**Kick-off: arc welding robot arm**

Our customers weld steel frames and tube assemblies by hand and can't find enough welders. They want a floor-standing six-axis arc welding robot arm. The control cabinet exists; this project is the arm with its torch and wire feed. We plan 200 a year.

**Work**
- Payload 12 kg; reach 2,000 mm from the vertical turning axis to the wrist centre.
- Swing at least 140° to each side. The tool must turn 360° in one pass, to weld round a tube.
- Main axes at least 145°/s; tool rotation at least 1,200°/s, for quick changes between short seams.
- Repeatability 0.2 mm at the wire tip.
- Wrist no wider than 220 mm, to pass between clamps.
- Two shifts, indoors, in spatter and grinding dust.

**What it must fit**
- Floor plates with four M16 threads on a 260 mm square.
- The cabinet: 220 V, 4.5 kVA, with two size 16B plugs.
- A bought 350 A torch. Its 20 mm cable must not hang outside the arm ahead of the elbow, where fixtures catch it.
- 1.2 mm wire on standard D300 spools of 15 kg. The cells have no floor space for a wire stand.

**Limits**
- At most 360 kg with feeder and torch, without wire.
- ISO 10218-1 applies.
- Harness and terminals must be reachable with the robot bolted down.
- Works cost at most €15,000, without cabinet and torch.

We are a machine builder with our own machine shop. Tooling for the whole arm may cost €80,000, and two fitters with a hoist and hand tools build each one.

**Design reasoning**

## What the arm has to hold

The payload weighs 12 × 9.81 = 118 N. The worst static case is the arm stretched out level. The worst moving case is J1 starting or stopping in that pose.

**1. Reach is split 150 + 770 + 1,081 mm.** J2 stands 150 ahead of J1 and 460 above the floor. The lower arm is 770 long. The wrist lies 1,062 ahead of J3 and 200 above it, so √(1,062² + 200²) = 1,081. At 1,060 ahead, the arm would miss its reach by 1 mm. The 200 rise lets the forearm's axis pass over the J3 drive, so a cable can enter it straight from behind.

**2. J3's motor sits at the elbow.** A parallelogram with the motor at the shoulder would take 11 kg × 9.81 × 0.77 m = 83 N m off J2. It would also add a rod, a crank and their bearings, and hamper J3's 220° of travel. J2 carries the motor.

**3. The spool rides on the turret, the feeder on the elbow.** A 15 kg spool at the elbow would cost J2 another 113 N m. On the turret it costs J2 nothing. The feeder stays at the elbow, on the J4 axis, so the torch cable is short and runs in straight.

## Six drives

Rated and peak torques are motor torque × ratio less losses, held to what reducer, gears and bearings bear.

| Axis | Needed | Rated / peak, N m | Ratio | Speed |
|---|---|---|---|---|
| J1 | acceleration only | 540 / 1,600 | 101 | 179°/s |
| J2 | about 990 N m (estimate) | 1,000 / 1,960 | 121 | 179°/s |
| J3 | 139 for payload at tool face, about 200 for forearm (estimate) | 410 / 1,020 | 111 | 162°/s |
| J4 | 12, payload at tool face | 76 / 215 | 81.5 | 315°/s |
| J5 | 12, payload at tool face | 39 / 73 | 100 | 276°/s |
| J6 | payload's offset from the axis | 15 / 33 | 13.5 | 1,356°/s |

**4. J1 is hollow.** A motor on the axis would block the harness. A 2 kW motor therefore stands 120 mm aside and drives a hollow cycloidal reducer through 32:88 teeth. A sleeve with a 63 bore guards the cables.

**5. J2 and J3 have coaxial cycloidal reducers, with 3 kW and 1.5 kW motors.** A spring balancer would relieve J2, but it is another assembly to buy, fit and service. J2 has almost no rated margin at full stretch, and this stays open: its load must be worked out from the parts' weights. Above 1,000 N m it needs a stronger motor, and above the reducer's 1,080 the balancer.

**6. J4 is a strain wave unit with a 46 bore.** Its 39 mm liner takes the torch cable and leads of 7, 7 and 4 mm. They fill (20² + 7² + 7² + 4²) / 39² = 34 %, which leaves room to twist.

## A wrist with a cable through its middle

**7. The wrist is a fork, with both motors across its arch.** Motors outside the cheeks would make it 136 + 2 × 108 = 352 wide, against 220 allowed. Motors at the elbow would need two long hollow shafts through J4, whose bore the cables need. Across the arch, each 108 mm motor fits within the 136 between the cheeks' outer faces. Belts run down both cheeks.

**8. J6 has a low ratio.** A 50:1 unit at 1,200°/s would need 200 rpm × 50 = 10,000 rpm. A 20:42 belt, 16:24 bevels on the J5 axis and a 17:73 spur pair beside the cable give 13.5:1, and 3,060 rpm at full speed. The price is backlash. An eccentric sleeve sets the spur mesh.

## Iron behind, aluminium in front

**9. The base is grey iron; turret and lower arm are ductile iron.** The base's mass loads no axis. An aluminium lower arm of the same section would bend more than twice as far.

**10. Between its pocketed ends the lower arm is a closed box, 96 × 55 with 12 mm walls.** Its section modulus is about 60 cm³ in the swing plane, so J2's peak gives 1,960 / 60 = 33 MPa. Across it the shoulder's pocket is weaker, with about 22 cm³: J1's peak gives 1,600 / 22 = 73 MPa. The pocketed ends are open sections, and their twist is to be tested. Slit open, the box itself would be about 17 times softer in twist.

**11. Everything cast ahead of J3 is A356.** The forearm barrel is 98 outside and 80 inside, or 51 cm³. J3's peak gives 1,020 / 51 = 20 MPa. It is two flanged tubes; leaving out the front one makes an arm 246 shorter.

## Cables, spatter and stops

**12. The harness runs in a 40 mm sleeve.** Its loops are 1,360 mm at J2 and 790 at J3. The turret's clamp leans 30°, which starts the J2 loop on one wide turn. Saddle clamps keep pull off the plugs. Service loops let the connector plate come out 85 mm, which frees terminals and clamp.

**13. Live parts are insulated from the arm and the belts closed in.** The feeder stands on laminate with bushed screws. Gaskets 1 mm thick, squeezed to 0.8, seal the wrist covers.

**14. J1 to J3 have hard stops with polyurethane buffers,** 2 to 3° beyond the working range. Every motor has a brake, and the torch mount a collision switch.

## Making 200 a year

Dies for the eight aluminium castings would break the tooling budget; sand patterns fit this volume.

- **Sand-cast, machined:** base, turret, lower arm, elbow, tubes, wrist housing, head, covers. They need 1° of draft and 3 mm of stock on machined faces.
- **Laser-cut, some bent or rolled:** guards, brackets, motor plates, closing plates. They need no tools of their own.
- **Turned, with hobbed teeth where needed:** gears, shafts, sleeves, tool flange. Gear flanks are hardened; J6's spur flanks are then ground.
- **Turned or milled aluminium:** pulleys, caps, adapter, reel spindle, head plate, feeder spacer. The reel cover is spun.
- **Printed in PA12:** the cable guide.
- **Bought:** six servo motors (three of them 400 W, with the same frame), five reducers, bevels, belts, bearings, seals, feeder, torch, spool hub.

## Building and servicing it

1. Rest the turret on a stand, still on the hoist, and bolt the J1 reducer under it. Bolt the base to a second stand and lower turret and reducer onto it. With the hoist still holding the turret, bolt the output and fit the sleeve from below. Nobody reaches under a load that only the hoist holds.
2. Fit the base's harness clamp, the J1 motor, and the J2 reducer and motor.
3. Hoist on the lower arm, then the elbow with its J3 drive.
4. Build head and wrist on a bench, with J6's gears and bearings pressed on in the machine shop, then add the tubes and the J4 reducer, each bolted from behind. Push the forearm into the elbow and screw it from behind.
5. Fit the J4 belt drive, rear plate, sleeve and covers.
6. Fit connector plate, guards, reel, feeder and torch adapter. With the J6 belt cover off, pin the zero position, set J4 by its marks and store it. Fit the torch.

## Check against the brief

| Target | Verdict |
|---|---|
| Payload 12 kg | To be worked out as in point 5, then tested: J2 needs about 990 of 1,000 N m rated at full stretch. J5's rating allows the payload's centre at most 39 / 118 = 0.33 m from its axis, less for the head's own weight; J6's allows 15 / 118 = 0.13 m from its own axis |
| Reach 2,000 mm | Met: 150 + 770 + √(1,062² + 200²) = 2,001 |
| Swing 140° each way | Met: 160° |
| Tool turn 360° | Met: 440°; cable life in twist to be tested |
| Main axes 145°/s | Met by motor speed: 162°/s at the slowest. J2 under full load at full stretch is to be tested |
| Tool 1,200°/s | Met: 1,356°/s |
| Repeatability 0.2 mm | Missed where a point is approached from both sides, else to be tested. J6's backlash of up to 4.3 minutes, at 104 mm from its axis, is 0.13 mm alone. J1's tooth play adds 0.24 / (88 × 36.75) × 2,001 = 0.15 at full reach: together 0.28. J1's motor needs an adjustable seat to close its mesh, which isn't in the model yet |
| Wrist 220 mm | Met: 199 over the bulges |
| Two shifts, spatter, dust | To be tested, once the life of reducers and bearings is worked out |
| Floor threads | Met: four 18 mm holes on 260 |
| 220 V, two 16B plugs | Met: 220 V motors, two 16B sockets with 40 A inserts for 30 A peak |
| 4.5 kVA | To be tested: motor ratings add up to 7.7 kW, but not all work at once. J2's peak at full speed alone is 1,960 × 3.12 rad/s = 6.1 kW, so the drives' power must be capped |
| Torch cable inside | Met through forearm and head: 20 in bores of 39 and 35; its bow in the fork at J5's ends is to be tested. If it leaves the fork, J5's range must shrink |
| D300 spool on board | Met: 300 × 103, under a 328 × 124 cover |
| 360 kg | Met: 321 kg |
| ISO 10218-1 | To be assessed. J1 lacks the means to fit adjustable stops, which must be added; the fixed stops' strength at full load and speed is to be worked out |
| Harness access bolted down | Met: terminals and base clamp come out at the back, with 85 mm of slack; the other harness clamps lie outside |
| Two fitters, hoist, hand tools | Not by hand tools alone: J6's bevels, ring gear and bearings are pressed on, so the machine shop must do that |
| €15,000; €80,000 tooling | Not costed; parts, hours and patterns must be priced before release. Sand patterns, laser-cut sheet, one small motor frame and no balancer serve it |

Weak spots we accept, save where a change is named:

- The harness needs a bend radius of 140, and this is missed: by estimate it falls to about 132 at J2's −55° end and to 100–110 near J3's +145°. Watch both in the life test. Both axes' end angles, and their hard stops with them, must come in to where the loops keep 140. The angles are to be worked out, and cost some working range; J3 must keep 90° − arctan(200 / 1,062) = 79°, where the arm lies straight for its full reach.
- Changing the J4 belt means drawing back four wrist leads. Removing the J1 reducer means hoisting the robot onto a stand, as in step 1. The base is bolted to it before anyone reaches under, and the hoist keeps holding the turret. Off the base, the turret rests on its own stand, still on the hoist, before its reducer is unbolted.
- J4's 46 bore is a special order.
- The head plate sits on two round dowels, and some may need fitting by hand. One must become a diamond pin, like J4's.
- The tool flange's bore leaves no room for the pilot of ISO 9409-1's 50 mm pattern.

I haven't yet put the new end angles and stops, the J1 motor's adjustable seat and the head plate's diamond pin into the model that follows. I'm holding the arm's release for them.

design.py (build123d, millimetres) builds the pieces and their assembly, and ends with product, the parts list, where each made piece names the folder of its shop programs. Its other words: bodies: what moves as one, the first standing still; joins: how the copies of a body hold; joints: a tree, each at 0 in the pose drawn; couples: gears, screws, belts and cables; cables: drawn only; order: each copy with the way it comes from, and how far; show: about six seconds of the product at work; stands: false if it is held, hung or bolted down; mounted: what a wall, door or bench holds; carries: the load of its use; yearly: how many are made in a year; spec: the ratings, loads, sizes and flows of such a product; drives: what moves each axis; tools: tool points with their payload. Part 1 of 5:

FILE: design.py
"""Six-axis arc welding arm with a hollow wrist: 2,000 mm reach, 12 kg payload."""
import math
from bisect import bisect
from collections import namedtuple
from functools import cache

from build123d import *


# ---------------------------------------------------------------- axes
SHOULDER_X, SHOULDER_Z = 150, 460  # J1 to J2
ARM_LENGTH = 770  # J2 to J3
ELBOW_RISE = 200  # J3 to the J4 line
FOREARM_LENGTH = 1062  # J3 to J5
FLANGE_DROP = 100  # J5 to the tool flange
ELBOW_Z = SHOULDER_Z + ARM_LENGTH
WRIST_X, WRIST_Z = SHOULDER_X + FOREARM_LENGTH, ELBOW_Z + ELBOW_RISE
SHOULDER, ELBOW, WRIST = Pos(SHOULDER_X, 0, SHOULDER_Z), Pos(SHOULDER_X, 0, ELBOW_Z), Pos(WRIST_X, 0, WRIST_Z)

# ---------------------------------------------------------------- shop sizes
STOCK = 3  # machining stock on castings
DRAFT = math.tan(math.radians(1))
LEAD_IN = 0.5  # chamfer of seats and turned edges
FIT = 0.04  # a pilot's clearance, taken off the shaft
BEARING_TIGHT = 0.01  # interference of a pressed bearing ring
CORD, CORD_GROOVE, FACE_GROOVE = 2, 1.6, 1.5  # O-rings are squeezed 20 % in a bore and 25 % on a face
GAP = 0.1  # between the turning parts of a bought unit
NIP = 0.15  # a clamped bearing ring stands so far out of its seat
GASKET, GASKET_GAP = 1, 0.8  # flat rubber is squeezed 20 %
BUFFER_D, BUFFER_HIGH, BUFFER_STUD = 20, 10, (6, 10)  # polyurethane buffers on the hard stops
ZERO_PIN = 8  # in the drawn pose a gauge pin passes through two reamed holes at each of J1 to J3, and a thinner one at J5 and J6
DIAMOND_LAND, DIAMOND_PLAY = 1.2, 0.03  # a diamond pin's head: the width of its two lands, and its clearance across them
DIAMOND_STEP, DIAMOND_TIGHT = 1, 0.01  # its shank is so much thinner than its head, and so tight in an H7 hole
CLIP_WIDTH, CLIP_WALL, CLIP_FOOT, CLIP_TAB = 12, 2, 1.5, 7.5  # P-clips that hold the wrist's leads on both sides of J4
HARNESS_D, CLAMP_RISE, CLAMP_FOOT, CLAMP_WIDTH, CLAMP_HOLES = 40, 24, 3, 25, 68  # the harness in its sleeve, and its saddle clamps

# ---------------------------------------------------------------- drives
Servo = namedtuple("Servo", "frame pilot pilot_height circle screw flange shaft collar reach key stator brake encoder")  # brake, encoder: (diameter, length)
J1_SERVO = Servo(130, 110, 5, 145, 8, 12, 22, 7, 32, 6, 100, (108, 28), (104, 20))
J2_SERVO = J1_SERVO._replace(stator=150, brake=(116, 24), encoder=(104, 26))
J3_SERVO = J2_SERVO._replace(stator=148, brake=(120, 28))
WRIST_SERVO = Servo(60, 50, 3, 70, 4, 7, 14, 5.5, 22, 5, 60, (58, 26), (52, 22))
Cycloid = namedtuple("Cycloid", "flange thick spigot depth output proud case_circle case_screw output_circle output_screw output_count bore")
J1_GEAR = Cycloid(250, 22, 199, 8, 176, 42, 233, 10, 130, 12, 9, 80)
J2_GEAR = Cycloid(189, 22, 154, 37, 144, 6, 170, 8, 104, 10, 12, 41)
J3_GEAR = Cycloid(159, 22, 118, 39, 110, 5, 135, 6, 84, 8, 9, 41)
J1_RATIO, J2_RATIO, J3_RATIO, J4_RATIO, J5_RATIO = 36.75, 121, 111, 50, 100
J1_MODULE, J1_PINION_TEETH, J1_WHEEL_TEETH = 2, 32, 88
J6_MODULE, J6_PINION_TEETH, J6_WHEEL_TEETH = 0.8, 17, 73
BEVEL_MODULE, BEVEL_PINION_TEETH, BEVEL_WHEEL_TEETH, BEVEL_FACE = 1.25, 16, 24, 6
J6_SHIFT = 0.3  # profile shift: plus on the pinion, minus on the ring gear
# Teeth, seats and bearing run out 0.02 in all, so that mesh keeps 0.013 to 0.027 round a turn. With the bevels' it is 2.6 to 4.3 minutes of arc at the flange, 0.08 to 0.13 at the wire's tip.
J1_BACKLASH, J6_BACKLASH, BEVEL_BACKLASH = 0.24, 0.02, 0.02
BELT_PITCH, BELT_WIDTH, BELT_BACK, PITCH_LINE = 5, 9, 1.2, 0.57  # HTD 5M
GROOVE_WIDTH, GROOVE_DEPTH = 3, 2.1
MOTOR_PULLEY_TEETH, J4_MOTOR_TEETH, J4_PULLEY_TEETH, J5_PULLEY_TEETH, J6_PULLEY_TEETH = 20, 27, 44, 20, 42
BELT_OFFSET = 8  # from a small motor's flange to its belt
INPUT_HUB, INPUT_SEAT, INPUT_SEAL = 40, 37, (55, 8)  # the J2 and J3 input gears' hub, their screw's seat and their lip seal

# ---------------------------------------------------------------- base
FOOT, FOOT_THICK, FOOT_HOLES = 330, 24, 260
DRUM_D, DRUM_TOP = 326, 170
BOX_BACK, BOX_HALF, BOX_TOP = -295, 152, 155
DECK_UNDER, DECK_TOP = 84, 112
SLEEVE_D, SLEEVE_BORE, SLEEVE_CIRCLE = 70, 63, 93
DATUM_START, FOOT_RELIEF, RELIEF_HALF = 29, 2, 38
BOX_WALL, TUNNEL_FLOOR, TUNNEL_ROOF = -165, 25, 85
BASE_CLAMP_X, BASE_CLAMP_Z, HANGER_SHEET = -110, 51, 4  # the harness's clamp, and the bracket that it hangs from
PANEL_THICK, PANEL_MIDDLE = 5, 80

# ---------------------------------------------------------------- turret
DISC_D, DISC_UNDER, DISC_TOP = 320, 172, 222
CHEEK_HALF, CHEEK_D = 28, 198
GUARD_SIDE, GUARD_BACK, GUARD_THICK, GUARD_FOOT, GUARD_TOP = -160, -235, 3, 184, 272
GUARD_FLAT, GUARD_RADIUS, GUARD_ANGLE = 30, 190, 38
J1_MOTOR_Z, J1_MOTOR_ANGLE = 218, 123.5
J1_MESH_Z, J1_MESH_WIDTH, J1_ROOF = 186, 16, 205
REEL_FACE, REEL_CENTRE, REEL_D, REEL_WIDTH = 170, (-197, 358), 328, 124
REEL_STRAP, REEL_TOP, REEL_ARM, REEL_REACH, REEL_BACK = 8, 540, (-362, -263), 280, 2
LIFT_EYE, LIFT_TOP = (108, 155), 228
CONDUIT_SPOT = (-312, 250)
DOG_X, DOG_HALF, DOG_DROP = 176, 19, 14
J1_MEETS, J2_MEETS, J3_MEETS = 162, (-58, 173), (-78, 148)  # where the hard stops meet their buffers

# ---------------------------------------------------------------- lower arm, from J2
ARM_PARTING, ARM_WALL, ARM_CORNER = -94, 12, 10
LOW_HUB_D, LOW_HUB_OUT, LOW_HUB_IN = 170, -100, -53
TOP_HUB_D, TOP_HUB_FOOT, TOP_HUB_OUT, TOP_HUB_STEP, TOP_HUB_IN = 134, 147, -128, -106, -84
LOW_CAP_D, TOP_CAP_D, CAP_SEAT, HEAD_ROOM = 134, 118, 7, 18
CAP_GLAND, HUB_SEAL_D = 3, 48
# height, rear, front, outer and inner face
ARM_ROWS = [(0, -83, 81, -99, -58), (50, -98, 62, -110, -58), (100, -104, 32, -121, -58), (140, -104, 9, -127, -62), (180, -104, -4, -130, -69), (240, -104, -9, -130, -75),
            (380, -105, -9, -130, -75), (520, -105, -9, -130, -76), (600, -97, -2, -130, -78), (660, -86, 15, -129, -83), (700, -78, 32, -127, -86), (765, -63, 54, -124, -88)]
ARM_X, ARM_FACE = -58, -130  # the straight part: its middle and its outer face
PAD_HEIGHTS, PAD_FACE, PAD_HOLES = (268, 481), -138, 50
GUIDE_Z, GUIDE_FACE, GUIDE_PAD = 369, -176, -70
LOW_FLOOR, TOP_FLOOR = -84, -104  # of the pockets beside the hubs
CORE_HOLE_D, CORE_HOLE_HEIGHTS = 30, (305, 556)  # the core's prints
CLAMP_X, CLAMP_HEIGHTS, CLAMP_PAD_Z, ARM_EARTH_Z = -56.5, (240, 266), 244, 218
J2_DOG_ENDS, J2_DOG_FACE, J3_DOG_FACE = (118, 146), -35, -49.5
J2_ZERO, J3_ZERO = (109, 132), (96, -105)  # radius and angle of the gauge holes

# ---------------------------------------------------------------- elbow, from J3
ELBOW_NEAR, ELBOW_FAR, ELBOW_SEAT, ELBOW_RING_D = -42, 20, -60, 168
CASE_BACK, CASE_NEAR, CASE_FAR, CASE_HALF = 90, -60, 66, 80
SHROUD_D, SHROUD_FROM, SHROUD_TO = 158, 244, 271
J4_WALL, J4_SEAT, J4_FACE = 228, 240, 275  # the bulkhead's faces and the output face
J4_FIXED_D, J4_FIXED_CIRCLE, J4_OUTPUT_D, J4_INPUT_D, J4_BORE = 110, 92, 142, 58, 46
J4_WALL_BORE, J4_SCREW_COUNT, J4_SPOTFACE = 74, 12, (12, 2)
J4_MOTOR_X, J4_MOTOR_Y, J4_EARS = 204, -93, 46
HOOD_FACE, HOOD_WALL = -130, 4
STOP_RADIUS, STOP_ANGLES, STOP_HEAD = 92, (0, 80), 21
FEEDER_PAD, FEEDER_DECK, FEEDER_SHEET, FEEDER_SIDE, STAY_THICK = 101, 116, 4, -30, 6

# ---------------------------------------------------------------- forearm
TUBE_FLANGE_D, TUBE_FLANGE, TUBE_CIRCLE, TUBE_SEAT, TUBE_FLARE = 150, 15, 126, 16, 22
TUBE_D, TUBE_BORE, TUBE_FLATS, TUBE_RIB = 98, 80, 102, 50
TUBE_SPIGOT, SPIGOT_PLAY, SPIGOT_HEIGHT, TUBE_LIP = 100, 0.1, 4, 2
REAR_TUBE, FRONT_TUBE = 164, 246

# ---------------------------------------------------------------- wrist, from J5
WRIST_BACK, WRIST_FLANGE = -379, 12
FORK_OUT, FORK_IN, FORK_ROOT, FORK_TIP, J5_BOSS = 68, 58.5, -141, 59, -47.5
COVER_OUT, COVER_WALL = 92, 4
BULGE_ROWS = [(36, -1), (32, 2.5), (26, 5.5), (17, 7.5)]  # radius, and rise above the cover
J6_BULGE = 7  # so much wider is the far cover's bulge at J5
TOP_SLOPE, BELLY_SLOPE, ARCH_TOP = 9.5, 14.5, 96
J5_MOTOR_SPOT, J6_MOTOR_SPOT, PLATE_THICK = (-193, 47), (-281, 55), 4
J5_FLANGE_D, J5_FLANGE, J5_CIRCLE, J5_BODY_D, J5_OUTPUT_D, J5_OUTPUT_CIRCLE, J5_FACE = 90, 8, 80, 70, 56, 40, -39
SUPPORT = (50, 65, 7)  # ball bearing 6810
HEAD_X, HEAD_Y, HEAD_UNDER, HEAD_TOP, HEAD_PLATE, TOWER_FACE, TOWER_TOP = 63, 45, -94, -62, 15, 56, 26
HEAD_SHOULDER = 54  # coves draw the head's ends in to this
J6_BEARING = (60, 76, 8)  # crossed roller
SMALL_BEARING = (10, 22, 6)  # sealed ball bearing 6900
NEEDLE_BEARING = (16, 22, 12)  # drawn cup HK1612
SMALL_SEAT = SMALL_BEARING[1] - BEARING_TIGHT
J6_BORE, J6_NECK, J6_SEAL, J6_ROOF, J6_MESH, J6_GEAR_CIRCLE = 36, 40, (50, 5), -69, (-83, -72), 48
NEEDLE_FOOT, UPRIGHT_BEARING, CROSS_BEARINGS, TRUNNION_END, TRUNNION_SPIGOT = -62, -26, (53, 66), 72, 27
TOOL_D, TOOL_PILOT, TOOL_CIRCLE, RETAINER = 66, 40, 50, 5
ECCENTRIC_D, ECCENTRIC_THROW, ECCENTRIC_FLAT, ECCENTRIC_SHIM = 26, 0.2, 11, 0.5
J5_ZERO, J6_ZERO = (-22, -42), (-43, 0)  # gauge holes
ADAPTER_D, ADAPTER_THICK, MOUNT_CIRCLE = 95, 20, 78
NECK_D, NECK_TOP, NECK_BEND, NECK_RADIUS, NECK_ANGLE, NECK_RUN = 18, -277, -318, 80, 31, 165

# ---------------------------------------------------------------- machined features
# A feature lies on a face that looks along `up`, at the coordinate `level`.
# Its spots are (x, y) on Z faces, (x, z) on Y faces and (y, z) on X faces.
DRILL_POINT, JIG_POINT = 140, 118  # carbide drills on the machines, HSS on the drill press
Flat = namedtuple("Flat", "up level outline stock")  # an open face, milled over the rectangle or disc `outline`
Pocket = namedtuple("Pocket", "up level outline depth")  # a recess inside the corners (u, v, radius)
Bore = namedtuple("Bore", "up level spot d depth cored lead", defaults=(0, LEAD_IN))  # cored: its size before milling
Drilled = namedtuple("Drilled", "up level spots d depth cbore sunk reamed tip", defaults=(0, 0, False, DRILL_POINT))  # cbore, sunk: its counterbore
Tapped = namedtuple("Tapped", "up level spots d thread through", defaults=(False,))
Spotfaced = namedtuple("Spotfaced", "up level spots d depth")  # flat seats for washers, in a cast face
Mouth = namedtuple("Mouth", "up level spot d depth angle")  # the long lead-in of a bore that an O-ring is pushed into
Disc = namedtuple("Disc", "spot d")
Slanted = namedtuple("Slanted", "place hole")  # holes given in the frame of a face that looks along no axis
Turned = namedtuple("Turned", "outside inside", defaults=((),))  # steps (diameter, from, to) along z

WAYS = {s + a: Vector(*(int(s + "1") * (a == b) for b in "XYZ")) for s in "+-" for a in "XYZ"}
PITCH = {3: 0.5, 4: 0.7, 5: 0.8, 6: 1, 8: 1.25, 10: 1.5, 12: 1.75, 14: 2, 16: 2}  # ISO 261, coarse
TAP_DRILL = {3: 2.5, 4: 3.3, 5: 4.2, 6: 5, 8: 6.8, 10: 8.5, 12: 10.2, 14: 12, 16: 14}
CLEAR = {3: 3.4, 4: 4.5, 5: 5.5, 6: 6.6, 8: 9, 10: 11, 12: 13.5, 16: 18}  # ISO 273, medium
UP = (Align.CENTER, Align.CENTER, Align.MIN)


def point(up, level, spot=(0, 0)):
    place = list(spot[:2])
    place.insert("XYZ".index(up[1]), level)
    return Vector(*place)


def on(up, level, spot=(0, 0)):
    """The plane of a face, its normal pointing out of the metal."""
    return Plane(point(up, level, spot), x_dir=(0, 1, 0) if up[1] == "X" else (1, 0, 0), z_dir=WAYS[up])


def at(up, level, spot=(0, 0)):
    return on(up, level, spot).location


def polar(radius, angle, centre=(0, 0)):
    return centre[0] + radius * math.cos(math.radians(angle)), centre[1] + radius * math.sin(math.radians(angle))


def ring(d, count, start=0, centre=(0, 0)):
    return [polar(d / 2, start + 360 * k / count, centre) for k in range(count)]


def grid(u, v, centre=(0, 0)):
    return [(centre[0] + a * u / 2, centre[1] + b * v / 2) for a, b in ((1, 1), (-1, 1), (-1, -1), (1, -1))]


def block(u0, u1, v0, v1, radius=0):
    return [(u0, v0, radius), (u1, v0, radius), (u1, v1, radius), (u0, v1, radius)]


def turned_by(spots, angle, centre=(0, 0)):
    return [(*polar(math.hypot(u, v), angle + math.degrees(math.atan2(v, u)), centre), *rest) for u, v, *rest in spots]


def inset(corners, by):
    """The same outline, drawn in by `by` all round."""
    spots = [Vector(*c[:2]) for c in corners]
    hand = math.copysign(1, sum(a.cross(b).Z for a, b in zip(spots, spots[1:] + spots[:1])))
    moved = []
    for k, corner in enumerate(corners):
        a, b = (spots[k] - spots[k - 1]).normalized(), (spots[(k + 1) % len(spots)] - spots[k]).normalized()
        place = spots[k] + Vector(-a.Y - b.Y, a.X + b.X) * (hand * by / (1 + a.dot(b)))
        radius = corner[2] if len(corner) > 2 else 0
        moved.append((place.X, place.Y, radius and max(radius - by * math.copysign(1, hand * a.cross(b).Z), 0.5)))
    return moved


def contour(corners, up="+Z", level=0):
    """A closed wire through corners (u, v, radius), on a face."""
    if isinstance(corners, Wire):
        return corners
    if isinstance(corners, Disc):
        return Wire.make_circle(corners.d / 2, on(up, level, corners.spot))
    spots, bends = [point(up, level, c) for c in corners], []
    for k, corner in enumerate(corners):
        here, radius = spots[k], corner[2] if len(corner) > 2 else 0
        a, b = (spots[k - 1] - here).normalized(), (spots[(k + 1) % len(spots)] - here).normalized()
        half = math.radians(a.get_angle(b)) / 2
        run, rise = radius / math.tan(half), radius / math.sin(half) - radius
        bends.append((here + a * run, here + (a + b).normalized() * rise, here + b * run) if radius else (here,))
    edges = []
    for bend, after in zip(bends, bends[1:] + bends[:1]):
        edges += [Edge.make_three_point_arc(*bend)] if len(bend) > 1 else []
        edges += [Edge.make_line(bend[-1], after[0])] if (bend[-1] - after[0]).length > 1e-4 else []
    return Wire(edges)


def prism(corners, axis, start, end):
    return Solid.extrude(Face(contour(corners, "+" + axis, start)), WAYS["+" + axis] * (end - start))


def rod(d, axis, start, end, spot=(0, 0)):
    return Solid.make_cylinder(d / 2, abs(end - start), on("+" + axis, min(start, end), spot))


def drafted(corners, axis, parting, *ends, edge=0):
    """An outline drawn away from the parting to each end, with draft, and with a radius round the end faces."""
    levels = sorted({parting, *ends})
    if isinstance(corners, Disc):
        return lathed([(0, levels[0]), *((corners.d / 2 - DRAFT * abs(v - parting), v, edge * (v != parting)) for v in levels), (0, levels[-1])], axis, corners.spot)
    body = Solid.make_loft([contour(inset(corners, DRAFT * abs(v - parting)), "+" + axis, v) for v in levels], ruled=True)
    rims = [e for e in body.edges() for v in ends if all(abs(e.position_at(t).dot(WAYS["+" + axis]) - v) < 1e-4 for t in (0, 0.5, 1))]
    return body.fillet(edge, rims) if edge else body


def flank(corners, k, axis, parting, level):
    """The middle of the side that ends at corner k of a drafted outline, at a level; z points out of the metal, x along the side."""
    spots, pull = [point("+" + axis, level, c) for c in inset(corners, DRAFT * abs(level - parting))], WAYS["+" + axis]
    middle, along = (spots[k - 1] + spots[k]) / 2, (spots[k] - spots[k - 1]).normalized()
    out = along.cross(pull) * math.copysign(1, along.cross(pull).dot(middle - spots[k - 2]))
    return Plane(middle, x_dir=along, z_dir=out + pull * math.copysign(DRAFT, level - parting)).location


def lying(d, axis, start, end, pull, spot=(0, 0)):
    """A round that lies in the parting; its end faces have draft toward the pull."""
    reach, rise, third = d / 2 + 1, (d / 2 + 1) * DRAFT, next(a for a in "XYZ" if a not in (axis, pull))
    roof = [WAYS["+" + pull] * u + WAYS["+" + axis] * v - WAYS["+" + third] * reach for u, v in ((-reach, start), (0, start - rise), (reach, start), (reach, end), (0, end + rise), (-reach, end))]
    return Pos(point("+" + axis, 0, spot)) * (rod(d, axis, start - 2 * rise, end + 2 * rise) & Solid.extrude(Face(Wire.make_polygon(roof)), WAYS["+" + third] * 2 * reach))


def lathed(profile, axis="Z", spot=(0, 0)):
    """The half section (radius, length, corner radius), revolved about an axis."""
    return on("+" + axis, 0, spot) * Solid.revolve(Face(contour(profile, "+Y")), 360, Axis.Z)


def drill_depth(hole):
    """How deep the full diameter is drilled."""
    if isinstance(hole, Tapped):
        return hole.thread + (0.5 if hole.through else 3 * PITCH[hole.d])
    return hole.depth + hole.reamed


def removed(f):
    """The metal that a feature takes away."""
    if isinstance(f, Slanted):
        return [f.place * shape for shape in removed(f.hole)]
    sense = int(f.up[0] + "1")
    if isinstance(f, Flat):
        return [prism(f.outline, f.up[1], f.level, f.level + sense * (f.stock + 1))]
    if isinstance(f, Pocket):
        return [prism(f.outline, f.up[1], f.level - sense * f.depth, f.level + sense * 0.5)]
    if isinstance(f, Bore):
        mouth = [(f.d / 2, -f.lead), (f.d / 2 + f.lead, 0), (f.d / 2 + f.lead, 0.01)] if f.lead else [(f.d / 2, 0.01)]
        return [on(f.up, f.level, f.spot) * lathed([(0, -f.depth), (f.d / 2, -f.depth), *mouth, (0, 0.01)])]
    if isinstance(f, Mouth):
        rim = f.d / 2 + (f.depth + 1) * math.tan(math.radians(f.angle))
        return [on(f.up, f.level, f.spot) * lathed([(0, -f.depth), (f.d / 2, -f.depth), (rim, 1), (0, 1)])]
    if isinstance(f, Spotfaced):
        return [rod(f.d, f.up[1], f.level - sense * f.depth, f.level + sense, spot) for spot in f.spots]
    r, deep = (TAP_DRILL[f.d] if isinstance(f, Tapped) else f.d) / 2, drill_depth(f)
    side = [(0, -deep - r / math.tan(math.radians(getattr(f, "tip", DRILL_POINT) / 2))), (r, -deep)]
    if isinstance(f, Tapped):
        side += [(r, -f.thread - 0.1 * f.through), (f.d / 2, -f.thread - 0.1 * f.through), (f.d / 2, 0.01)]
    else:
        side += [(r, -f.sunk), (f.cbore / 2, -f.sunk), (f.cbore / 2, 0.01)] if f.cbore else [(r, 0.01)]
    shape = lathed([*side, (0, 0.01)])
    return [on(f.up, f.level, s) * shape for s in f.spots]


def machine(features):
    """Cuts faces, seats and holes from the part that is being built."""
    for f in features:
        add(removed(f), mode=Mode.SUBTRACT, clean=False)


def half_section(piece):
    """(radius, z) round a turned piece, up the outside and down the inside, with every outer corner chamfered."""
    inside = piece.inside or [(0, piece.outside[0][1], piece.outside[-1][2])]
    corners = [Vector(d / 2, z) for d, *ends in piece.outside for z in ends] + [Vector(d / 2, z) for d, *ends in inside for z in ends][::-1]
    section = []
    for k, here in enumerate(corners):
        a, b = corners[k - 1] - here, corners[(k + 1) % len(corners)] - here
        size = min(LEAD_IN, 0.3 * a.length, 0.3 * b.length)
        section += [here + a.normalized() * size, here + b.normalized() * size] if here.X and b.cross(a).Z > 0 else [here]
    return [(p.X, p.Y) for p in section]


def turned(piece):
    """Revolves a turned piece into the part that is being built."""
    with BuildSketch(Plane.XZ) as section:
        Polygon(*half_section(piece), align=None)
    revolve(section.sketch, Axis.Z)


def tooth_gaps(module, count, backlash, shift):
    """All that a hob takes from a blank: involute flanks at 20 degrees, and the root fillet that its tip leaves."""
    angle, pitch, tip_round = math.radians(20), module * count / 2, 0.25 * module
    base, half = pitch * math.cos(angle), (module * math.pi + backlash) / 4 - shift * module * math.tan(angle)
    sunk = (1.25 - shift) * module - tip_round
    aside = half - sunk * math.tan(angle) - tip_round / math.cos(angle)
    flank = []
    for lean in (90, 65, 45, 32):
        t = math.radians(lean)
        along, down = sunk / math.tan(t) + tip_round * math.cos(t), sunk + tip_round * math.sin(t)
        flank.append((math.hypot(pitch - down, along), math.atan2(along, pitch - down) + (aside - sunk / math.tan(t)) / pitch))
    start, tip = max(base + 0.03 * module, flank[-1][0] + 0.3 * module), pitch + (1.2 + shift) * module
    for k in range(5):
        r = start + (tip - start) * k / 4
        roll = math.acos(base / r)
        flank.append((r, half / pitch + math.tan(roll) - roll - math.tan(angle) + angle))
    left, right = ([Vector(r * math.cos(t), side * r * math.sin(t)) for r, t in flank] for side in (1, -1))
    gap = Face(Wire([Edge.make_spline(left), Edge.make_line(left[-1], right[-1]), Edge.make_spline(right), Edge.make_line(right[0], left[0])]))
    return [Rot(0, 0, 360 * k / count) * gap for k in range(count)]


def hobbed(module, count, backlash, start, end, shift=0):
    extrude([Pos(0, 0, start) * gap for gap in tooth_gaps(module, count, backlash, shift)], end - start, dir=(0, 0, 1), mode=Mode.SUBTRACT)


def keyway(shaft, key):
    """How far a DIN 6885 keyway reaches from the axis."""
    return shaft / 2 + {3: 1.4, 5: 2.3, 6: 2.8}[key]


def broached(shaft, key, start, end):
    add(prism(block(0, keyway(shaft, key), -key / 2, key / 2), "Z", start, end), mode=Mode.SUBTRACT)


def stadium(a, b, radius):
    """The corners of a slot from a to b."""
    heading = math.degrees(math.atan2(b[1] - a[1], b[0] - a[0]))
    return turned_by(block(-radius, math.dist(a, b) + radius, -radius, radius, radius), heading, a)


def pear(a, b, small, large):
    """The corners of a slot from a to b whose radius grows."""
    span, heading = math.dist(a, b), math.degrees(math.atan2(b[1] - a[1], b[0] - a[0]))
    half = 45 + math.degrees(math.asin((large - small) / span)) / 2
    side = [(-small, small / math.tan(math.radians(half)), small), (span + large, large * math.tan(math.radians(half)), large)]
    return turned_by([*((u, -v, radius) for u, v, radius in side), *side[::-1]], heading, a)


def eased(rows, count):
    """Rows at even heights, on curves that pass through the given ones and never overshoot them."""
    rates = [[(v - u) / (b[0] - a[0]) for u, v in zip(a, b)] for a, b in zip(rows, rows[1:])]
    slopes = [rates[0], *([2 * p * q / (p + q) if p * q > 0 else 0 for p, q in zip(a, b)] for a, b in zip(rates, rates[1:])), rates[-1]]
    out = []
    for i in range(count):
        z = rows[0][0] + (rows[-1][0] - rows[0][0]) * i / (count - 1)
        k = min(bisect([r[0] for r in rows], z) - 1, len(rows) - 2)
        h = rows[k + 1][0] - rows[k][0]
        t = (z - rows[k][0]) / h
        out.append([(1 + 2 * t) * (1 - t) ** 2 * a + t * (1 - t) ** 2 * h * p + t * t * (3 - 2 * t) * b + t * t * (t - 1) * h * q for a, b, p, q in zip(rows[k], rows[k + 1], slopes[k], slopes[k + 1])])
    return out


def bend(centre, radius, thick, start, end):
    """The section of a sheet's bend: radius inside, from one angle to another."""
    arcs = [Edge.make_three_point_arc(*(polar(r, a, centre) for a in (start, (start + end) / 2, end))) for r in (radius, radius + thick)]
    return Face(Wire([*arcs, *(Edge.make_line(arcs[0] @ t, arcs[1] @ t) for t in (0, 1))]))


def cast(outside, rooms, features):
    """A casting less its cores, machined."""
    with BuildPart() as casting:
        add(outside)
        add(rooms, mode=Mode.SUBTRACT, clean=False)
        machine(features)
    return casting.part


def gauge_hole(up, level, spot, depth, d=ZERO_PIN):
    return Drilled(up, level, [spot], d, depth, reamed=True)


def buffer_thread(place):
    return Slanted(place, Tapped("+Z", 0, [(0, 0)], BUFFER_STUD[0], BUFFER_STUD[1] + 1))


# ---------------------------------------------------------------- base
J1_OUTPUT_Z = DISC_UNDER - J1_GEAR.thick - J1_GEAR.proud
FLOOR_BOLTS = Drilled("+Z", FOOT_THICK, grid(FOOT_HOLES, FOOT_HOLES), CLEAR[16], FOOT_THICK + 1)
J1_OUTPUT_BOLTS = Drilled("-Z", DECK_UNDER, ring(J1_GEAR.output_circle, J1_GEAR.output_count), CLEAR[J1_GEAR.output_screw], DECK_TOP - DECK_UNDER)
SLEEVE_SCREWS = Tapped("-Z", DECK_UNDER, ring(SLEEVE_CIRCLE, 3, 20), 5, 12)
PANEL_SEAT, PANEL_WINDOW = BOX_BACK + GASKET_GAP, block(-122, 122, FOOT_THICK - 1, 137, 8)
PANEL_SCREWS = Tapped("-X", PANEL_SEAT, [*grid(268, 112, (0, PANEL_MIDDLE)), (0, 14), (0, 144)], 5, 12)
FOOT_DOWELS = Drilled("+Z", FOOT_THICK, [(-153, -FOOT_HOLES / 2), (FOOT_HOLES / 2, 153)], 8, FOOT_THICK + 1, reamed=True, tip=JIG_POINT)
HANGER_SCREWS = Tapped("-X", BOX_WALL, [(side * 28, 112) for side in (1, -1)], 6, 14)  # reached through the connector plate's window
SLEEVE_MOUTH = Mouth("-Z", DECK_UNDER, (0, 0), J1_GEAR.bore, 3, 20)  # to ISO 3601-2
SEAT_SEAL_D = J1_GEAR.bore + 8  # an O-ring under the reducer keeps its grease out of the joint
J1_ZERO = polar(148, 15)
# Grease goes in at the drum's side, rises through the J1 reducer and comes out at the turret's plug
GREASE_SPOT, GREASE_Z, GREASE_SEAL_D = polar(53, 100), 96, 11
J1_INLET = Tapped("+Y", DRUM_D / 2 - 2, [(GREASE_SPOT[0], GREASE_Z)], 12, 16)
J1_GREASE_WAY = Drilled("+Y", J1_INLET.level, J1_INLET.spots, TAP_DRILL[12], 112, tip=JIG_POINT)
BASE_BORINGS = [Drilled("+Z", J1_OUTPUT_Z, [GREASE_SPOT], 6, J1_OUTPUT_Z - GREASE_Z, GREASE_SEAL_D, FACE_GROOVE), gauge_hole("+Z", DRUM_TOP, J1_ZERO, 12)]
STOP_SIDE = turned_by([(DOG_X + u, DOG_HALF + BUFFER_HIGH, 1) for u in (-11, 11)], J1_MEETS)
J1_STOP, J1_STOP_TOP = [*STOP_SIDE, *((x, -y, r) for x, y, r in STOP_SIDE[::-1])], DRUM_TOP + STOCK
J1_BUFFERS = [buffer_thread(flank(J1_STOP, k, "Z", BOX_TOP - 5, BOX_TOP + 1 + BUFFER_D / 2)) for k in (1, 3)]
BASE_CUTS = [
    Flat("-Z", 0, block(-380, 250, -250, 250), STOCK),
    Flat("-Z", DECK_UNDER, Disc((0, 0), 160), STOCK),
    Flat("+Z", DRUM_TOP, Disc((0, 0), DRUM_D + 4), STOCK),
    Bore("+Z", DECK_TOP, (0, 0), J1_GEAR.output, DECK_TOP - J1_OUTPUT_Z, J1_GEAR.bore - 2 * STOCK),
    Bore("+Z", J1_OUTPUT_Z, (0, 0), SEAT_SEAL_D, FACE_GROOVE, J1_GEAR.bore - 2 * STOCK, 0),
    Bore("+Z", J1_OUTPUT_Z - FACE_GROOVE, (0, 0), J1_GEAR.bore, J1_OUTPUT_Z - DECK_UNDER + STOCK, J1_GEAR.bore - 2 * STOCK),
    Flat("-Z", FOOT_THICK + 2, block(DATUM_START, 185, -185, -160, 10), 30),  # datum edges of the foot
    Flat("-Z", FOOT_THICK + 2, block(160, 185, -185, -DATUM_START - 5, 10), 30),
    Flat("-Z", FOOT_RELIEF, block(-380, -FOOT / 2 - 1, -250, 250), FOOT_RELIEF),
    *(Flat("-Z", FOOT_RELIEF, turned_by(block(130, 185, -RELIEF_HALF, RELIEF_HALF, 10), angle), FOOT_RELIEF) for angle in (-90, 0, 90)),
    Flat("-Z", PANEL_MIDDLE, block(BOX_BACK - 22, PANEL_SEAT, -175, 175), PANEL_MIDDLE + STOCK),
    Flat("+Z", PANEL_MIDDLE - 2, block(BOX_BACK - 22, PANEL_SEAT, -175, 175), PANEL_MIDDLE),
    SLEEVE_MOUTH, J1_OUTPUT_BOLTS, SLEEVE_SCREWS, FLOOR_BOLTS, FOOT_DOWELS, PANEL_SCREWS, HANGER_SCREWS, J1_INLET, J1_GREASE_WAY, *BASE_BORINGS]


@cache
def base_outside():
    side = [(-96, 127), (-128, 104, 16), (-196, 104, 30), (-229, BOX_HALF, 12), (BOX_BACK - 5, BOX_HALF, 12)]
    with BuildPart() as base:
        add(drafted(block(-FOOT / 2, FOOT / 2, -FOOT / 2, FOOT / 2, 8), "Z", -STOCK, FOOT_THICK, edge=2))
        add(drafted(block(BOX_BACK + 10, -FOOT / 2 + 10, 1 - BOX_HALF, BOX_HALF - 1), "Z", -STOCK, FOOT_THICK - 1))
        add(drafted(Disc((0, 0), DRUM_D), "Z", -STOCK, DRUM_TOP + STOCK))
        cove = [(0, FOOT_THICK - 1), (DRUM_D / 2 + 14, FOOT_THICK - 1), (DRUM_D / 2 - 0.5, FOOT_THICK + 0.5, 7), (DRUM_D / 2 - 1.5, FOOT_THICK + 12), (0, FOOT_THICK + 12)]
        add(lathed(cove) & drafted(block(2.5 - FOOT / 2, FOOT / 2 - 2.5, 2.5 - FOOT / 2, FOOT / 2 - 2.5), "Z", FOOT_THICK - 2, 40))
        add(drafted([*side, *((x, -y, *r) for x, y, *r in side[::-1])], "Z", -STOCK, BOX_TOP, edge=8))
        add(drafted(J1_STOP, "Z", BOX_TOP - 5, J1_STOP_TOP))
        add(drafted(block(-175, -150, -20, 20, 2), "Z", BOX_TOP - 5, DRUM_TOP - 1))  # ties the stop to the drum
    return base.part


@cache
def base_rooms():
    """Reducer well, cable room and connector box."""
    with BuildPart() as rooms:
        under, neck = DECK_UNDER - STOCK, J1_GEAR.bore / 2 - STOCK
        add(lathed([(0, -35), (89, -35), (90, -STOCK), (90, FOOT_THICK), (124, FOOT_THICK, 8), (124, under, 8), (neck, under), (neck, DECK_TOP), (131, DECK_TOP, 8), (133, DRUM_TOP + STOCK), (132, 205), (0, 205)]))
        add(prism(block(-82, 82, TUNNEL_FLOOR, TUNNEL_ROOF, 8), "X", -215, -90))
        add(prism(block(-83, 83, FOOT_THICK, 136, 8), "X", -255, BOX_WALL))
        add(prism(PANEL_WINDOW, "X", BOX_BACK - 6, -245))
    return rooms.part


def make_base():
    return cast(base_outside(), base_rooms(), BASE_CUTS + J1_BUFFERS)


# ---------------------------------------------------------------- turret
J2_SPOT = (SHOULDER_X, SHOULDER_Z)
J1_MOTOR_SPOT = polar(J1_MODULE * (J1_PINION_TEETH + J1_WHEEL_TEETH) / 2, J1_MOTOR_ANGLE)
J2_FLOOR = J2_GEAR.depth + 1 - CHEEK_HALF
J1_SEAL = (90, 10)
J1_CASE_SCREWS = Tapped("-Z", DISC_UNDER, ring(J1_GEAR.case_circle, 12, J1_MOTOR_ANGLE)[1:], J1_GEAR.case_screw, 21)
J1_MOTOR_SCREWS = Tapped("+Z", J1_MOTOR_Z, ring(J1_SERVO.circle, 4, 45, J1_MOTOR_SPOT), J1_SERVO.screw, 16)  # the inner one opens into the gear room and is set with sealant
J2_CASE_SCREWS = Drilled("+Y", CHEEK_HALF, ring(J2_GEAR.case_circle, 12, 0, J2_SPOT), CLEAR[J2_GEAR.case_screw], 2 * CHEEK_HALF + 1, 14, 12)
J2_MOTOR_SCREWS = Tapped("+Y", CHEEK_HALF, ring(J2_SERVO.circle, 4, 45, J2_SPOT), J2_SERVO.screw, 11)
SIDE_GUARD_SCREWS = Tapped("-Y", GUARD_SIDE, [(-171, 254), (-152, 198), (-4, 270), (4, 198)], 5, 10)
REAR_GUARD_SCREWS = Tapped("-X", GUARD_BACK, [(-18, 195), (18, 195)], 6, 12)
REEL_SCREWS = Tapped("+Y", REEL_FACE, [(x, 196) for x in (-96, -66, -36)], 10, 18)
LIFT_EYES = Tapped("+Z", LIFT_TOP, [(LIFT_EYE[0], side * LIFT_EYE[1]) for side in (1, -1)], 12, 15, True)
DRAINS = Drilled("+Z", 211, [(-168, 135), (-195, -50)], 9, 33)
J1_PLUG = Tapped("+Z", DISC_TOP, [(-66, -30)], 8, DISC_TOP - J1_ROOF, True)
J2_PLUG = Tapped("+Z", SHOULDER_Z + CHEEK_D / 2, [(SHOULDER_X + 22, J2_FLOOR)], 8, 12)
TURRET_CUTS = [
    Flat("-Z", DISC_UNDER, Disc((0, 0), DISC_D + 8), 2 * STOCK + 1),
    Bore("-Z", DISC_UNDER, (0, 0), J1_GEAR.spigot, J1_GEAR.depth + 1, 188),
    Bore("-Z", J1_ROOF, (0, 0), *J1_SEAL, 76),
    Pocket("+Z", DISC_TOP + 2, turned_by(block(-67, 67, -67, 67, 12), 0, J1_MOTOR_SPOT), DISC_TOP + 2 - J1_MOTOR_Z),
    Bore("+Z", J1_MOTOR_Z, J1_MOTOR_SPOT, J1_SERVO.pilot, J1_SERVO.pilot_height + FACE_GROOVE),
    Bore("+Z", J1_MOTOR_Z - J1_SERVO.pilot_height - FACE_GROOVE, J1_MOTOR_SPOT, 76, 33.5, 0, 0),
    Flat("-Y", -CHEEK_HALF, Disc(J2_SPOT, J2_GEAR.flange + 1), STOCK + 0.5),
    Flat("-Y", J2_FLOOR, Disc(J2_SPOT, J2_GEAR.spigot - 14), STOCK),
    Bore("-Y", -CHEEK_HALF, J2_SPOT, J2_GEAR.spigot, J2_GEAR.depth + 1, J2_GEAR.spigot - 2 * STOCK),
    Bore("-Y", J2_FLOOR, J2_SPOT, *INPUT_SEAL, 46),
    Flat("-Y", GUARD_SIDE, block(-215, 30, 160, 330), STOCK + 1),
    Flat("+Y", CHEEK_HALF, Disc(J2_SPOT, J2_GEAR.flange), STOCK + 0.5),
    Bore("+Y", CHEEK_HALF, J2_SPOT, J2_SERVO.pilot, J2_SERVO.pilot_height + 1, 46),
    Flat("+Y", REEL_FACE, block(-160, 30, 165, 240), STOCK + 1),
    J1_CASE_SCREWS, J1_MOTOR_SCREWS, J2_CASE_SCREWS, J2_MOTOR_SCREWS, SIDE_GUARD_SCREWS, REAR_GUARD_SCREWS, REEL_SCREWS, LIFT_EYES, DRAINS, J1_PLUG, J2_PLUG,
    Drilled("+Z", J2_PLUG.level, J2_PLUG.spots, TAP_DRILL[8], 34, tip=JIG_POINT),
    gauge_hole("-Z", DISC_UNDER, J1_ZERO, DISC_TOP - DISC_UNDER + 1), gauge_hole("-Y", 1 - CHEEK_HALF, polar(*J2_ZERO, J2_SPOT), 2 * CHEEK_HALF)]
J2_STOP_FACE = -51
J2_STOPS = [turned_by([(u, side * (BUFFER_HIGH + v), 1) for u, v in ((96, 0), (118, 0), (108, 36), (89, 36))], end - meets, J2_SPOT)
            for side, end, meets in zip((1, -1), J2_DOG_ENDS[::-1], J2_MEETS)]
J2_BUFFERS = [buffer_thread(flank(stop, 1, "Y", 0, J2_STOP_FACE + BUFFER_D / 2)) for stop in J2_STOPS]
BUTTRESS = [(52, 205), (126, 205), (126, 352, 12), (52, 352, 12)]  # on the far side
CLAMP_LEAN = 30  # the turret's clamp leans to the far side, and starts the harness on its loop
TURRET_CLAMP = Slanted(flank(BUTTRESS, 0, "Y", 0, 46) * Pos(-29, 0) * Rot(0, 0, 90 + CLAMP_LEAN), Tapped("+Z", 0, ring(CLAMP_HOLES, 2), 6, 11))
WEB_BLEND = 26  # how far its cove runs on along the cheek
# height, then the web's face from the cheek out to the guard: three points (x, y)
WEB_ROWS = [(215, 140, -24, 108, -100, 46, -152), (245, 130, -24, 80, -88, 36, -158), (285, 104, -24, 54, -84, 24, -162), (325, 82, -24, 42, -84, 13, -162), (372, 68, -24, 37, -84, 6, -162)]


def web_section(z, x0, y0, x1, y1, x2, y2):
    """The web that sweeps from the cheek to the near side; its back keeps clear of the J1 bore."""
    toe, heel, root = (x2 - 14, GUARD_SIDE - STOCK, z), (-16, GUARD_SIDE - STOCK, z), (54, -10, z)
    face = Edge.make_spline([(x0 + WEB_BLEND, y0, z), (x0 - 8, y0 - 13, z), (x1, y1, z), (x2, y2 + 8, z), toe], parameters=[0, 0.2, 0.53, 0.9, 1])
    return Wire([face, Edge.make_line(toe, heel), Edge.make_three_point_arc(heel, (6, -78, z), root), Edge.make_line(root, (x0 + WEB_BLEND, y0, z))])


def slab(low, high):
    """A deck between two heights, with draft toward both sides."""
    return prism([(-220, low + 220 * DRAFT), (0, low), (220, low + 220 * DRAFT), (220, high - 220 * DRAFT), (0, high), (-220, high - 220 * DRAFT)], "X", -260, 200)

@cache
def turret_outside():
    raw = CHEEK_HALF + STOCK
    wing = GUARD_FLAT + GUARD_RADIUS * math.tan(math.radians(GUARD_ANGLE / 2))
    tip = polar(82, 90 - GUARD_ANGLE, (GUARD_BACK, wing))
    with BuildPart() as turret:
        add(rod(DISC_D, "Z", 160, 230) & slab(DISC_UNDER - 5.5, DISC_TOP))
        platform = [(10, tip[1]), (*tip, 5), (GUARD_BACK, wing, GUARD_RADIUS), (GUARD_BACK, -wing, GUARD_RADIUS), (tip[0], -tip[1]), (10, -tip[1])]
        add(prism(platform, "Z", 170, 230) & slab(179, 211))
        add(drafted(block(-139, 7, 178, DISC_TOP + 1.5, 5), "Y", 0, REEL_FACE + STOCK))  # seat of the J1 motor and the reel bracket
        add(drafted([(-166, 184, 4), (-136, 184, 4), (-158, 272, 4), (-191, 272, 4)], "Y", -134, GUARD_SIDE - STOCK))  # guard post
        add(drafted(block(-18, 22, 184, 219, 4), "Y", -134, GUARD_SIDE - STOCK))
        add(drafted(block(-26, 0, 292, 320, 4), "Y", -120, -142))  # lug behind the web's crest
        add(drafted(Disc(J2_SPOT, CHEEK_D), "Y", 0, -raw, raw, edge=4))
        add(drafted([(52, 200), (158, 200), (186, 236, 30), (238, 392, 10), (215, 440), (58, 440)], "Y", 0, -CHEEK_HALF + 1, CHEEK_HALF - 1, edge=5))
        web = Solid.make_loft([web_section(*row) for row in eased(WEB_ROWS, 8)])
        add(web & prism([(0, 200), (0, 368), (-38, 368, 20), (-66, 336, 60), (-150, 308, 30), (-175, 280), (-175, 200)], "X", -40, 200))
        dog = [(150, DISC_UNDER - STOCK), (DOG_X - 9, DISC_UNDER - STOCK, 2), (DOG_X - 9, DISC_UNDER - DOG_DROP, 3), (DOG_X + 9, DISC_UNDER - DOG_DROP, 3), (DOG_X + 9, 254, 3), (150, 254)]
        add(drafted(dog, "Y", 0, -DOG_HALF, DOG_HALF))  # the J1 dog and its rib
        add(drafted(block(SHOULDER_X + 13, SHOULDER_X + 31, J2_PLUG.level - 12, J2_PLUG.level + J2_FLOOR * DRAFT, 2), "Y", 0, -2, 22))  # boss of the grease plug
        add(drafted(BUTTRESS, "Y", 0, 98, edge=8))
        add([drafted(stop, "Y", 0, J2_STOP_FACE) for stop in J2_STOPS])
        add(drafted(stadium(polar(CHEEK_D / 2 - 9, J2_ZERO[1], J2_SPOT), polar(*J2_ZERO, J2_SPOT), 11), "Y", 0, 1 - CHEEK_HALF, CHEEK_HALF - 1))  # boss of the gauge hole
        for side in (1, -1):  # lifting lugs
            x, y = LIFT_EYE
            add(prism([(x - 44, side * 60), (x - 36, side * (y - 16), 20), (x - 12, side * (y + 23), 16), (x + 19, side * (y + 15), 12), (x + 18, side * (y - 14), 8), (x + 30, side * (y - 32), 6), (x + 30, side * 60)], "Z", LIFT_TOP - 14, LIFT_TOP))
    return turret.part


@cache
def turret_rooms():
    """Gear room and reducer seat."""
    seat = J2_GEAR.spigot / 2 - STOCK
    return [lathed([(0, 135), (94, 135), (94, J1_ROOF, 2), (38, J1_ROOF), (38, 250), (0, 250)]),
            lathed([(0, -60), (seat - 1, -60), (seat, -CHEEK_HALF - STOCK), (seat, J2_FLOOR - STOCK, 3), (23, J2_FLOOR - STOCK), (23, CHEEK_HALF + STOCK), (22, 55), (0, 55)], "Y", J2_SPOT)]


def make_turret():
    return cast(turret_outside(), turret_rooms(), [*TURRET_CUTS, *J2_BUFFERS, TURRET_CLAMP])


# ---------------------------------------------------------------- lower arm
J3_SPOT = (0, ARM_LENGTH)
J2_OUTPUT_Y, J3_OUTPUT_Y = -CHEEK_HALF - J2_GEAR.thick - J2_GEAR.proud, ELBOW_SEAT - J3_GEAR.thick - J3_GEAR.proud
J2_OUTPUT_BOLTS = Drilled("-Y", LOW_HUB_OUT + HEAD_ROOM, ring(J2_GEAR.output_circle, J2_GEAR.output_count), CLEAR[J2_GEAR.output_screw], 30)
J3_OUTPUT_BOLTS = Drilled("-Y", TOP_HUB_OUT + HEAD_ROOM, ring(J3_GEAR.output_circle, J3_GEAR.output_count, 0, J3_SPOT), CLEAR[J3_GEAR.output_screw], 28)
GUIDE_SPOTS = [(ARM_X + side * 30, GUIDE_Z) for side in (1, -1)]
GUIDE_SCREWS = Drilled("+Y", GUIDE_PAD, GUIDE_SPOTS, CLEAR[5], GUIDE_PAD - ARM_FACE + 1, 10, 7)
GUIDE_HOLES = Drilled("-Y", ARM_FACE, GUIDE_SPOTS, CLEAR[5], GUIDE_PAD + STOCK + 1 - ARM_FACE)
PAD_THREADS = Tapped("-Y", PAD_FACE, [(ARM_X - 3 + side * PAD_HOLES / 2, z) for z in PAD_HEIGHTS for side in (1, -1)], 6, 10)
HUBS = [((0, 0), LOW_HUB_OUT, LOW_HUB_IN, J2_OUTPUT_Y), (J3_SPOT, TOP_HUB_OUT, TOP_HUB_IN, J3_OUTPUT_Y)]  # axis, outer face, inner face, the reducer's seat
HUB_PLUGS = [Tapped("-Y", out + HEAD_ROOM, [spot], 10, floor - out - HEAD_ROOM - 2, True) for spot, out, _, floor in HUBS]
HUB_HOLES = [hole for spot, out, inside, floor in HUBS  # grease ways
             for hole in (Drilled("-Y", out, [spot], 20, HEAD_ROOM + 2, tip=JIG_POINT), Drilled("+Y", inside + STOCK, [spot], 20, inside + STOCK - floor + 2, tip=JIG_POINT),
                          Drilled("-Y", out, [spot], TAP_DRILL[10], inside - out))]
HUB_VENTS = [Drilled("-Z", -LOW_HUB_D / 2, [(0, LOW_HUB_OUT + 13)], 3, 24, tip=JIG_POINT),  # the rooms behind the caps breathe
             Drilled("-X", -TOP_HUB_FOOT / 2, [(TOP_HUB_OUT + 13, ARM_LENGTH)], 3, 21, tip=JIG_POINT)]
ARM_CLAMP_SCREWS = Tapped("+Y", GUIDE_PAD, [spot for z in CLAMP_HEIGHTS for spot in ring(CLAMP_HOLES, 2, 0, (CLAMP_X, z))], 6, 11)
ARM_EARTH = Tapped("+Y", GUIDE_PAD, [(CLAMP_X - CLAMP_HOLES / 2, ARM_EARTH_Z)], 5, 9)
ARM_GAUGES = [gauge_hole("+Y", J2_DOG_FACE, polar(*J2_ZERO), 12), gauge_hole("+Y", J3_DOG_FACE, polar(*J3_ZERO, J3_SPOT), 12)]
J3_DOG_PARTING, J3_DOG_SETBACK = -90, STOP_HEAD / 2 + BUFFER_HIGH
J3_DOG = [corner for side, bolt, meets, middle in zip((-1, 1), STOP_ANGLES, J3_MEETS, (108, 85))
          for corner in (*turned_by([(STOP_RADIUS + 1 + side * u, side * J3_DOG_SETBACK, 1) for u in (11, -11)], bolt + meets, J3_SPOT), polar(middle, J3_ZERO[1], J3_SPOT))]
J3_BUFFERS = [buffer_thread(flank(J3_DOG, k, "Y", J3_DOG_PARTING, J3_DOG_FACE - BUFFER_D / 2)) for k in (1, 4)]
ARM_CUTS = [
    Flat("+Y", LOW_HUB_IN, Disc((0, 0), LOW_HUB_D + 4), STOCK),
    Bore("+Y", LOW_HUB_IN, (0, 0), J2_GEAR.output, LOW_HUB_IN - J2_OUTPUT_Y),
    Flat("+Y", TOP_HUB_IN, Disc(J3_SPOT, J3_GEAR.flange + 4), STOCK),
    Bore("+Y", TOP_HUB_IN, J3_SPOT, J3_GEAR.output, TOP_HUB_IN - J3_OUTPUT_Y),
    Bore("-Y", LOW_HUB_OUT, (0, 0), LOW_CAP_D, CAP_SEAT),
    Bore("-Y", LOW_HUB_OUT + CAP_SEAT, (0, 0), LOW_CAP_D - 8, HEAD_ROOM - CAP_SEAT, 20, 0),
    Bore("-Y", TOP_HUB_OUT, J3_SPOT, TOP_CAP_D, CAP_SEAT),
    Bore("-Y", TOP_HUB_OUT + CAP_SEAT, J3_SPOT, TOP_CAP_D - 8, HEAD_ROOM - CAP_SEAT, 20, 0),
    Flat("+Y", GUIDE_PAD, Disc((ARM_X, GUIDE_Z), 128), STOCK),
    Flat("+Y", GUIDE_PAD, Disc((CLAMP_X, CLAMP_PAD_Z), 120), STOCK),
    *(Bore("+Y", GUIDE_PAD, spot, 12, GUIDE_SCREWS.sunk, 0, 0) for spot in GUIDE_SPOTS),
    *(Bore("+Y", floor, spot, HUB_SEAL_D, FACE_GROOVE, 38, 0) for spot, *_, floor in HUBS),  # milled as a ring, clear of the clamp screw
    *HUB_HOLES, *HUB_PLUGS, J2_OUTPUT_BOLTS, J3_OUTPUT_BOLTS, GUIDE_HOLES, PAD_THREADS, *HUB_VENTS, ARM_CLAMP_SCREWS, ARM_EARTH, *ARM_GAUGES]


LOW_POCKET = [(-98, 104, 50), (-82, 147, 32), (-14, 152, 42), (44, 58, 60), (70, -10, 5), (-68, -10, 5)]
LOW_HOLLOW = [(-95, 104, 48), (-80, 144, 30), (-16, 149, 40), (36, 64, 14), (-74, 30, 14)]
TOP_POCKET = [(-79, 634, 18), (-17, 627, 18), (24, 730, 13), (-56, 745, 13)]


def arm_section(z, rear, front, outer, inner, wall=0):
    if wall:
        return contour(block(rear + wall, front - wall, outer + wall, inner - wall, 6), "+Z", z)
    out, within = ARM_PARTING - outer, inner - ARM_PARTING
    big, small = (ARM_CORNER * math.tanh(0.8 * depth / ARM_CORNER) for depth in (out, within))
    return contour([(rear + DRAFT * out, outer, big), (front - DRAFT * out, outer, big), (front, ARM_PARTING), (front - DRAFT * within, inner, small),
                    (rear + DRAFT * within, inner, small), (rear, ARM_PARTING)], "+Z", z)


def arc_dog(centre, inner, outer, start, end):
    steps = [start + (end - start) * k / 3 for k in range(4)]
    return [(*polar(outer, a, centre), 3) for a in steps] + [(*polar(inner, a, centre), 3) for a in steps[::-1]]


@cache
def arm_outside():
    with BuildPart() as arm:
        add(Solid.make_loft([arm_section(*row) for row in eased(ARM_ROWS, 24)]))
        add(drafted(LOW_POCKET, "Y", -140, LOW_HUB_OUT + 1), mode=Mode.SUBTRACT)
        add(prism([(LOW_HUB_OUT + 1.5, -20), (LOW_HUB_OUT + 1.5, 52), (-140, 96), (-140, -20)], "X", 0, 100), mode=Mode.SUBTRACT)
        add(drafted(Disc((0, 0), LOW_CAP_D + 18), "Y", -140, LOW_HUB_OUT + 1.5), mode=Mode.SUBTRACT)
        add(drafted(LOW_HOLLOW, "Y", -140, LOW_FLOOR, edge=10), mode=Mode.SUBTRACT)
        add(drafted(TOP_POCKET, "Y", -140, TOP_FLOOR, edge=10), mode=Mode.SUBTRACT)
        add(drafted(Disc((0, 0), LOW_HUB_D), "Y", ARM_PARTING, LOW_HUB_OUT, LOW_HUB_IN + STOCK, edge=3))
        step = [(TOP_HUB_D / 2 + 0.5, TOP_HUB_STEP - 5, 6), (TOP_HUB_FOOT / 2 - 0.5, TOP_HUB_STEP, 4)]
        add(lathed([(0, TOP_HUB_OUT), (TOP_HUB_D / 2, TOP_HUB_OUT, 5), *step, (TOP_HUB_FOOT / 2, ARM_PARTING), (TOP_HUB_FOOT / 2 - 0.3, TOP_HUB_IN + STOCK), (0, TOP_HUB_IN + STOCK)], "Y", J3_SPOT))
        for z in PAD_HEIGHTS:
            add(drafted(stadium((ARM_X - 3 - PAD_HOLES / 2, z), (ARM_X - 3 + PAD_HOLES / 2, z), 11.5), "Y", ARM_FACE + 4, PAD_FACE, edge=2))
        add(drafted(block(ARM_X - 44, ARM_X + 47, GUIDE_Z - 40, GUIDE_Z + 40, 6), "Y", ARM_PARTING + 7, GUIDE_PAD + STOCK, edge=2))
        add(drafted(block(CLAMP_X - 45, CLAMP_X + 45, CLAMP_PAD_Z - 37, CLAMP_PAD_Z + 37, 6), "Y", ARM_PARTING + 7, GUIDE_PAD + STOCK, edge=2))
        add(drafted(arc_dog((0, 0), 97, 120, *J2_DOG_ENDS), "Y", -66, J2_DOG_FACE))  # J2 stop dog
        add(drafted(J3_DOG, "Y", J3_DOG_PARTING, J3_DOG_FACE))
    return arm.part


@cache
def arm_rooms():
    """Between its pockets the arm is a closed box."""
    with BuildPart() as rooms:
        add(Solid.make_loft([arm_section(*row, ARM_WALL) for row in eased(ARM_ROWS, 46)[10:37:2]]))
        add([drafted(Disc((ARM_X, z), CORE_HOLE_D), "Y", -100, -45) for z in CORE_HOLE_HEIGHTS])
    return rooms.part


def make_lower_arm():
    return cast(arm_outside(), arm_rooms(), ARM_CUTS + J3_BUFFERS)


# ---------------------------------------------------------------- elbow
J4_SPOT = (0, ELBOW_RISE)
J3_FLOOR = ELBOW_SEAT + J3_GEAR.depth + 1
STAY_FACE = FEEDER_SIDE + STAY_THICK
J3_CASE_SCREWS = Drilled("+Y", ELBOW_FAR, [polar(J3_GEAR.case_circle / 2, a + b) for a in range(0, 360, 90) for b in (-22, 0, 22)], CLEAR[J3_GEAR.case_screw], ELBOW_FAR - ELBOW_SEAT + 1, 11, 42)
J3_MOTOR_SCREWS = Tapped("+Y", ELBOW_FAR, ring(J3_SERVO.circle, 4, 45), J3_SERVO.screw, 18)
J3_STOP_SCREWS = Tapped("-Y", ELBOW_NEAR - 6, [polar(STOP_RADIUS, a) for a in STOP_ANGLES], 14, 36)
J3_PLUG = Tapped("-Z", -ELBOW_RING_D / 2, [(12, J3_FLOOR)], 8, 10)
J4_CASE_SCREWS = Drilled("+X", J4_SEAT, ring(J4_FIXED_CIRCLE, J4_SCREW_COUNT, 0, J4_SPOT), CLEAR[5], J4_SEAT - J4_WALL + 1)
J4_CASE_SEATS = Spotfaced("-X", J4_WALL, J4_CASE_SCREWS.spots, *J4_SPOTFACE)
J4_PIN = polar(J4_FIXED_CIRCLE / 2, 180 / J4_SCREW_COUNT)  # a diamond pin keeps J4's zero
J4_PLATE_SCREWS = Tapped("-X", J4_MOTOR_X + PLATE_THICK, [(J4_MOTOR_Y + y, ELBOW_RISE + side * J4_EARS) for y, side in ((16, 1), (-4, 1), (6, -1))], 4, 10)
REAR_PLATE_SCREWS = Tapped("-X", CASE_BACK, grid(92, 126, (2, ELBOW_RISE)), 5, 12)
HOOD_SCREWS = Tapped("-Y", CASE_NEAR, [(234, 221), (234, 179), (127, 263), (174, 263), (170, 127)], 4, 12)
FEEDER_PAD_SCREWS = Tapped("+Z", FEEDER_PAD, [(-20, -12), (-20, 8)], 8, 16)
STAY_SCREWS = Tapped("-Y", STAY_FACE, [(-100, 10), (-100, -10)], 6, 14)
ELBOW_POCKET = [(108, -16, 8), (222, 104, 8), (126, 104, 8), (126, 76, 10), (66, 76, 8), (108, 34, 20)]  # in the far side
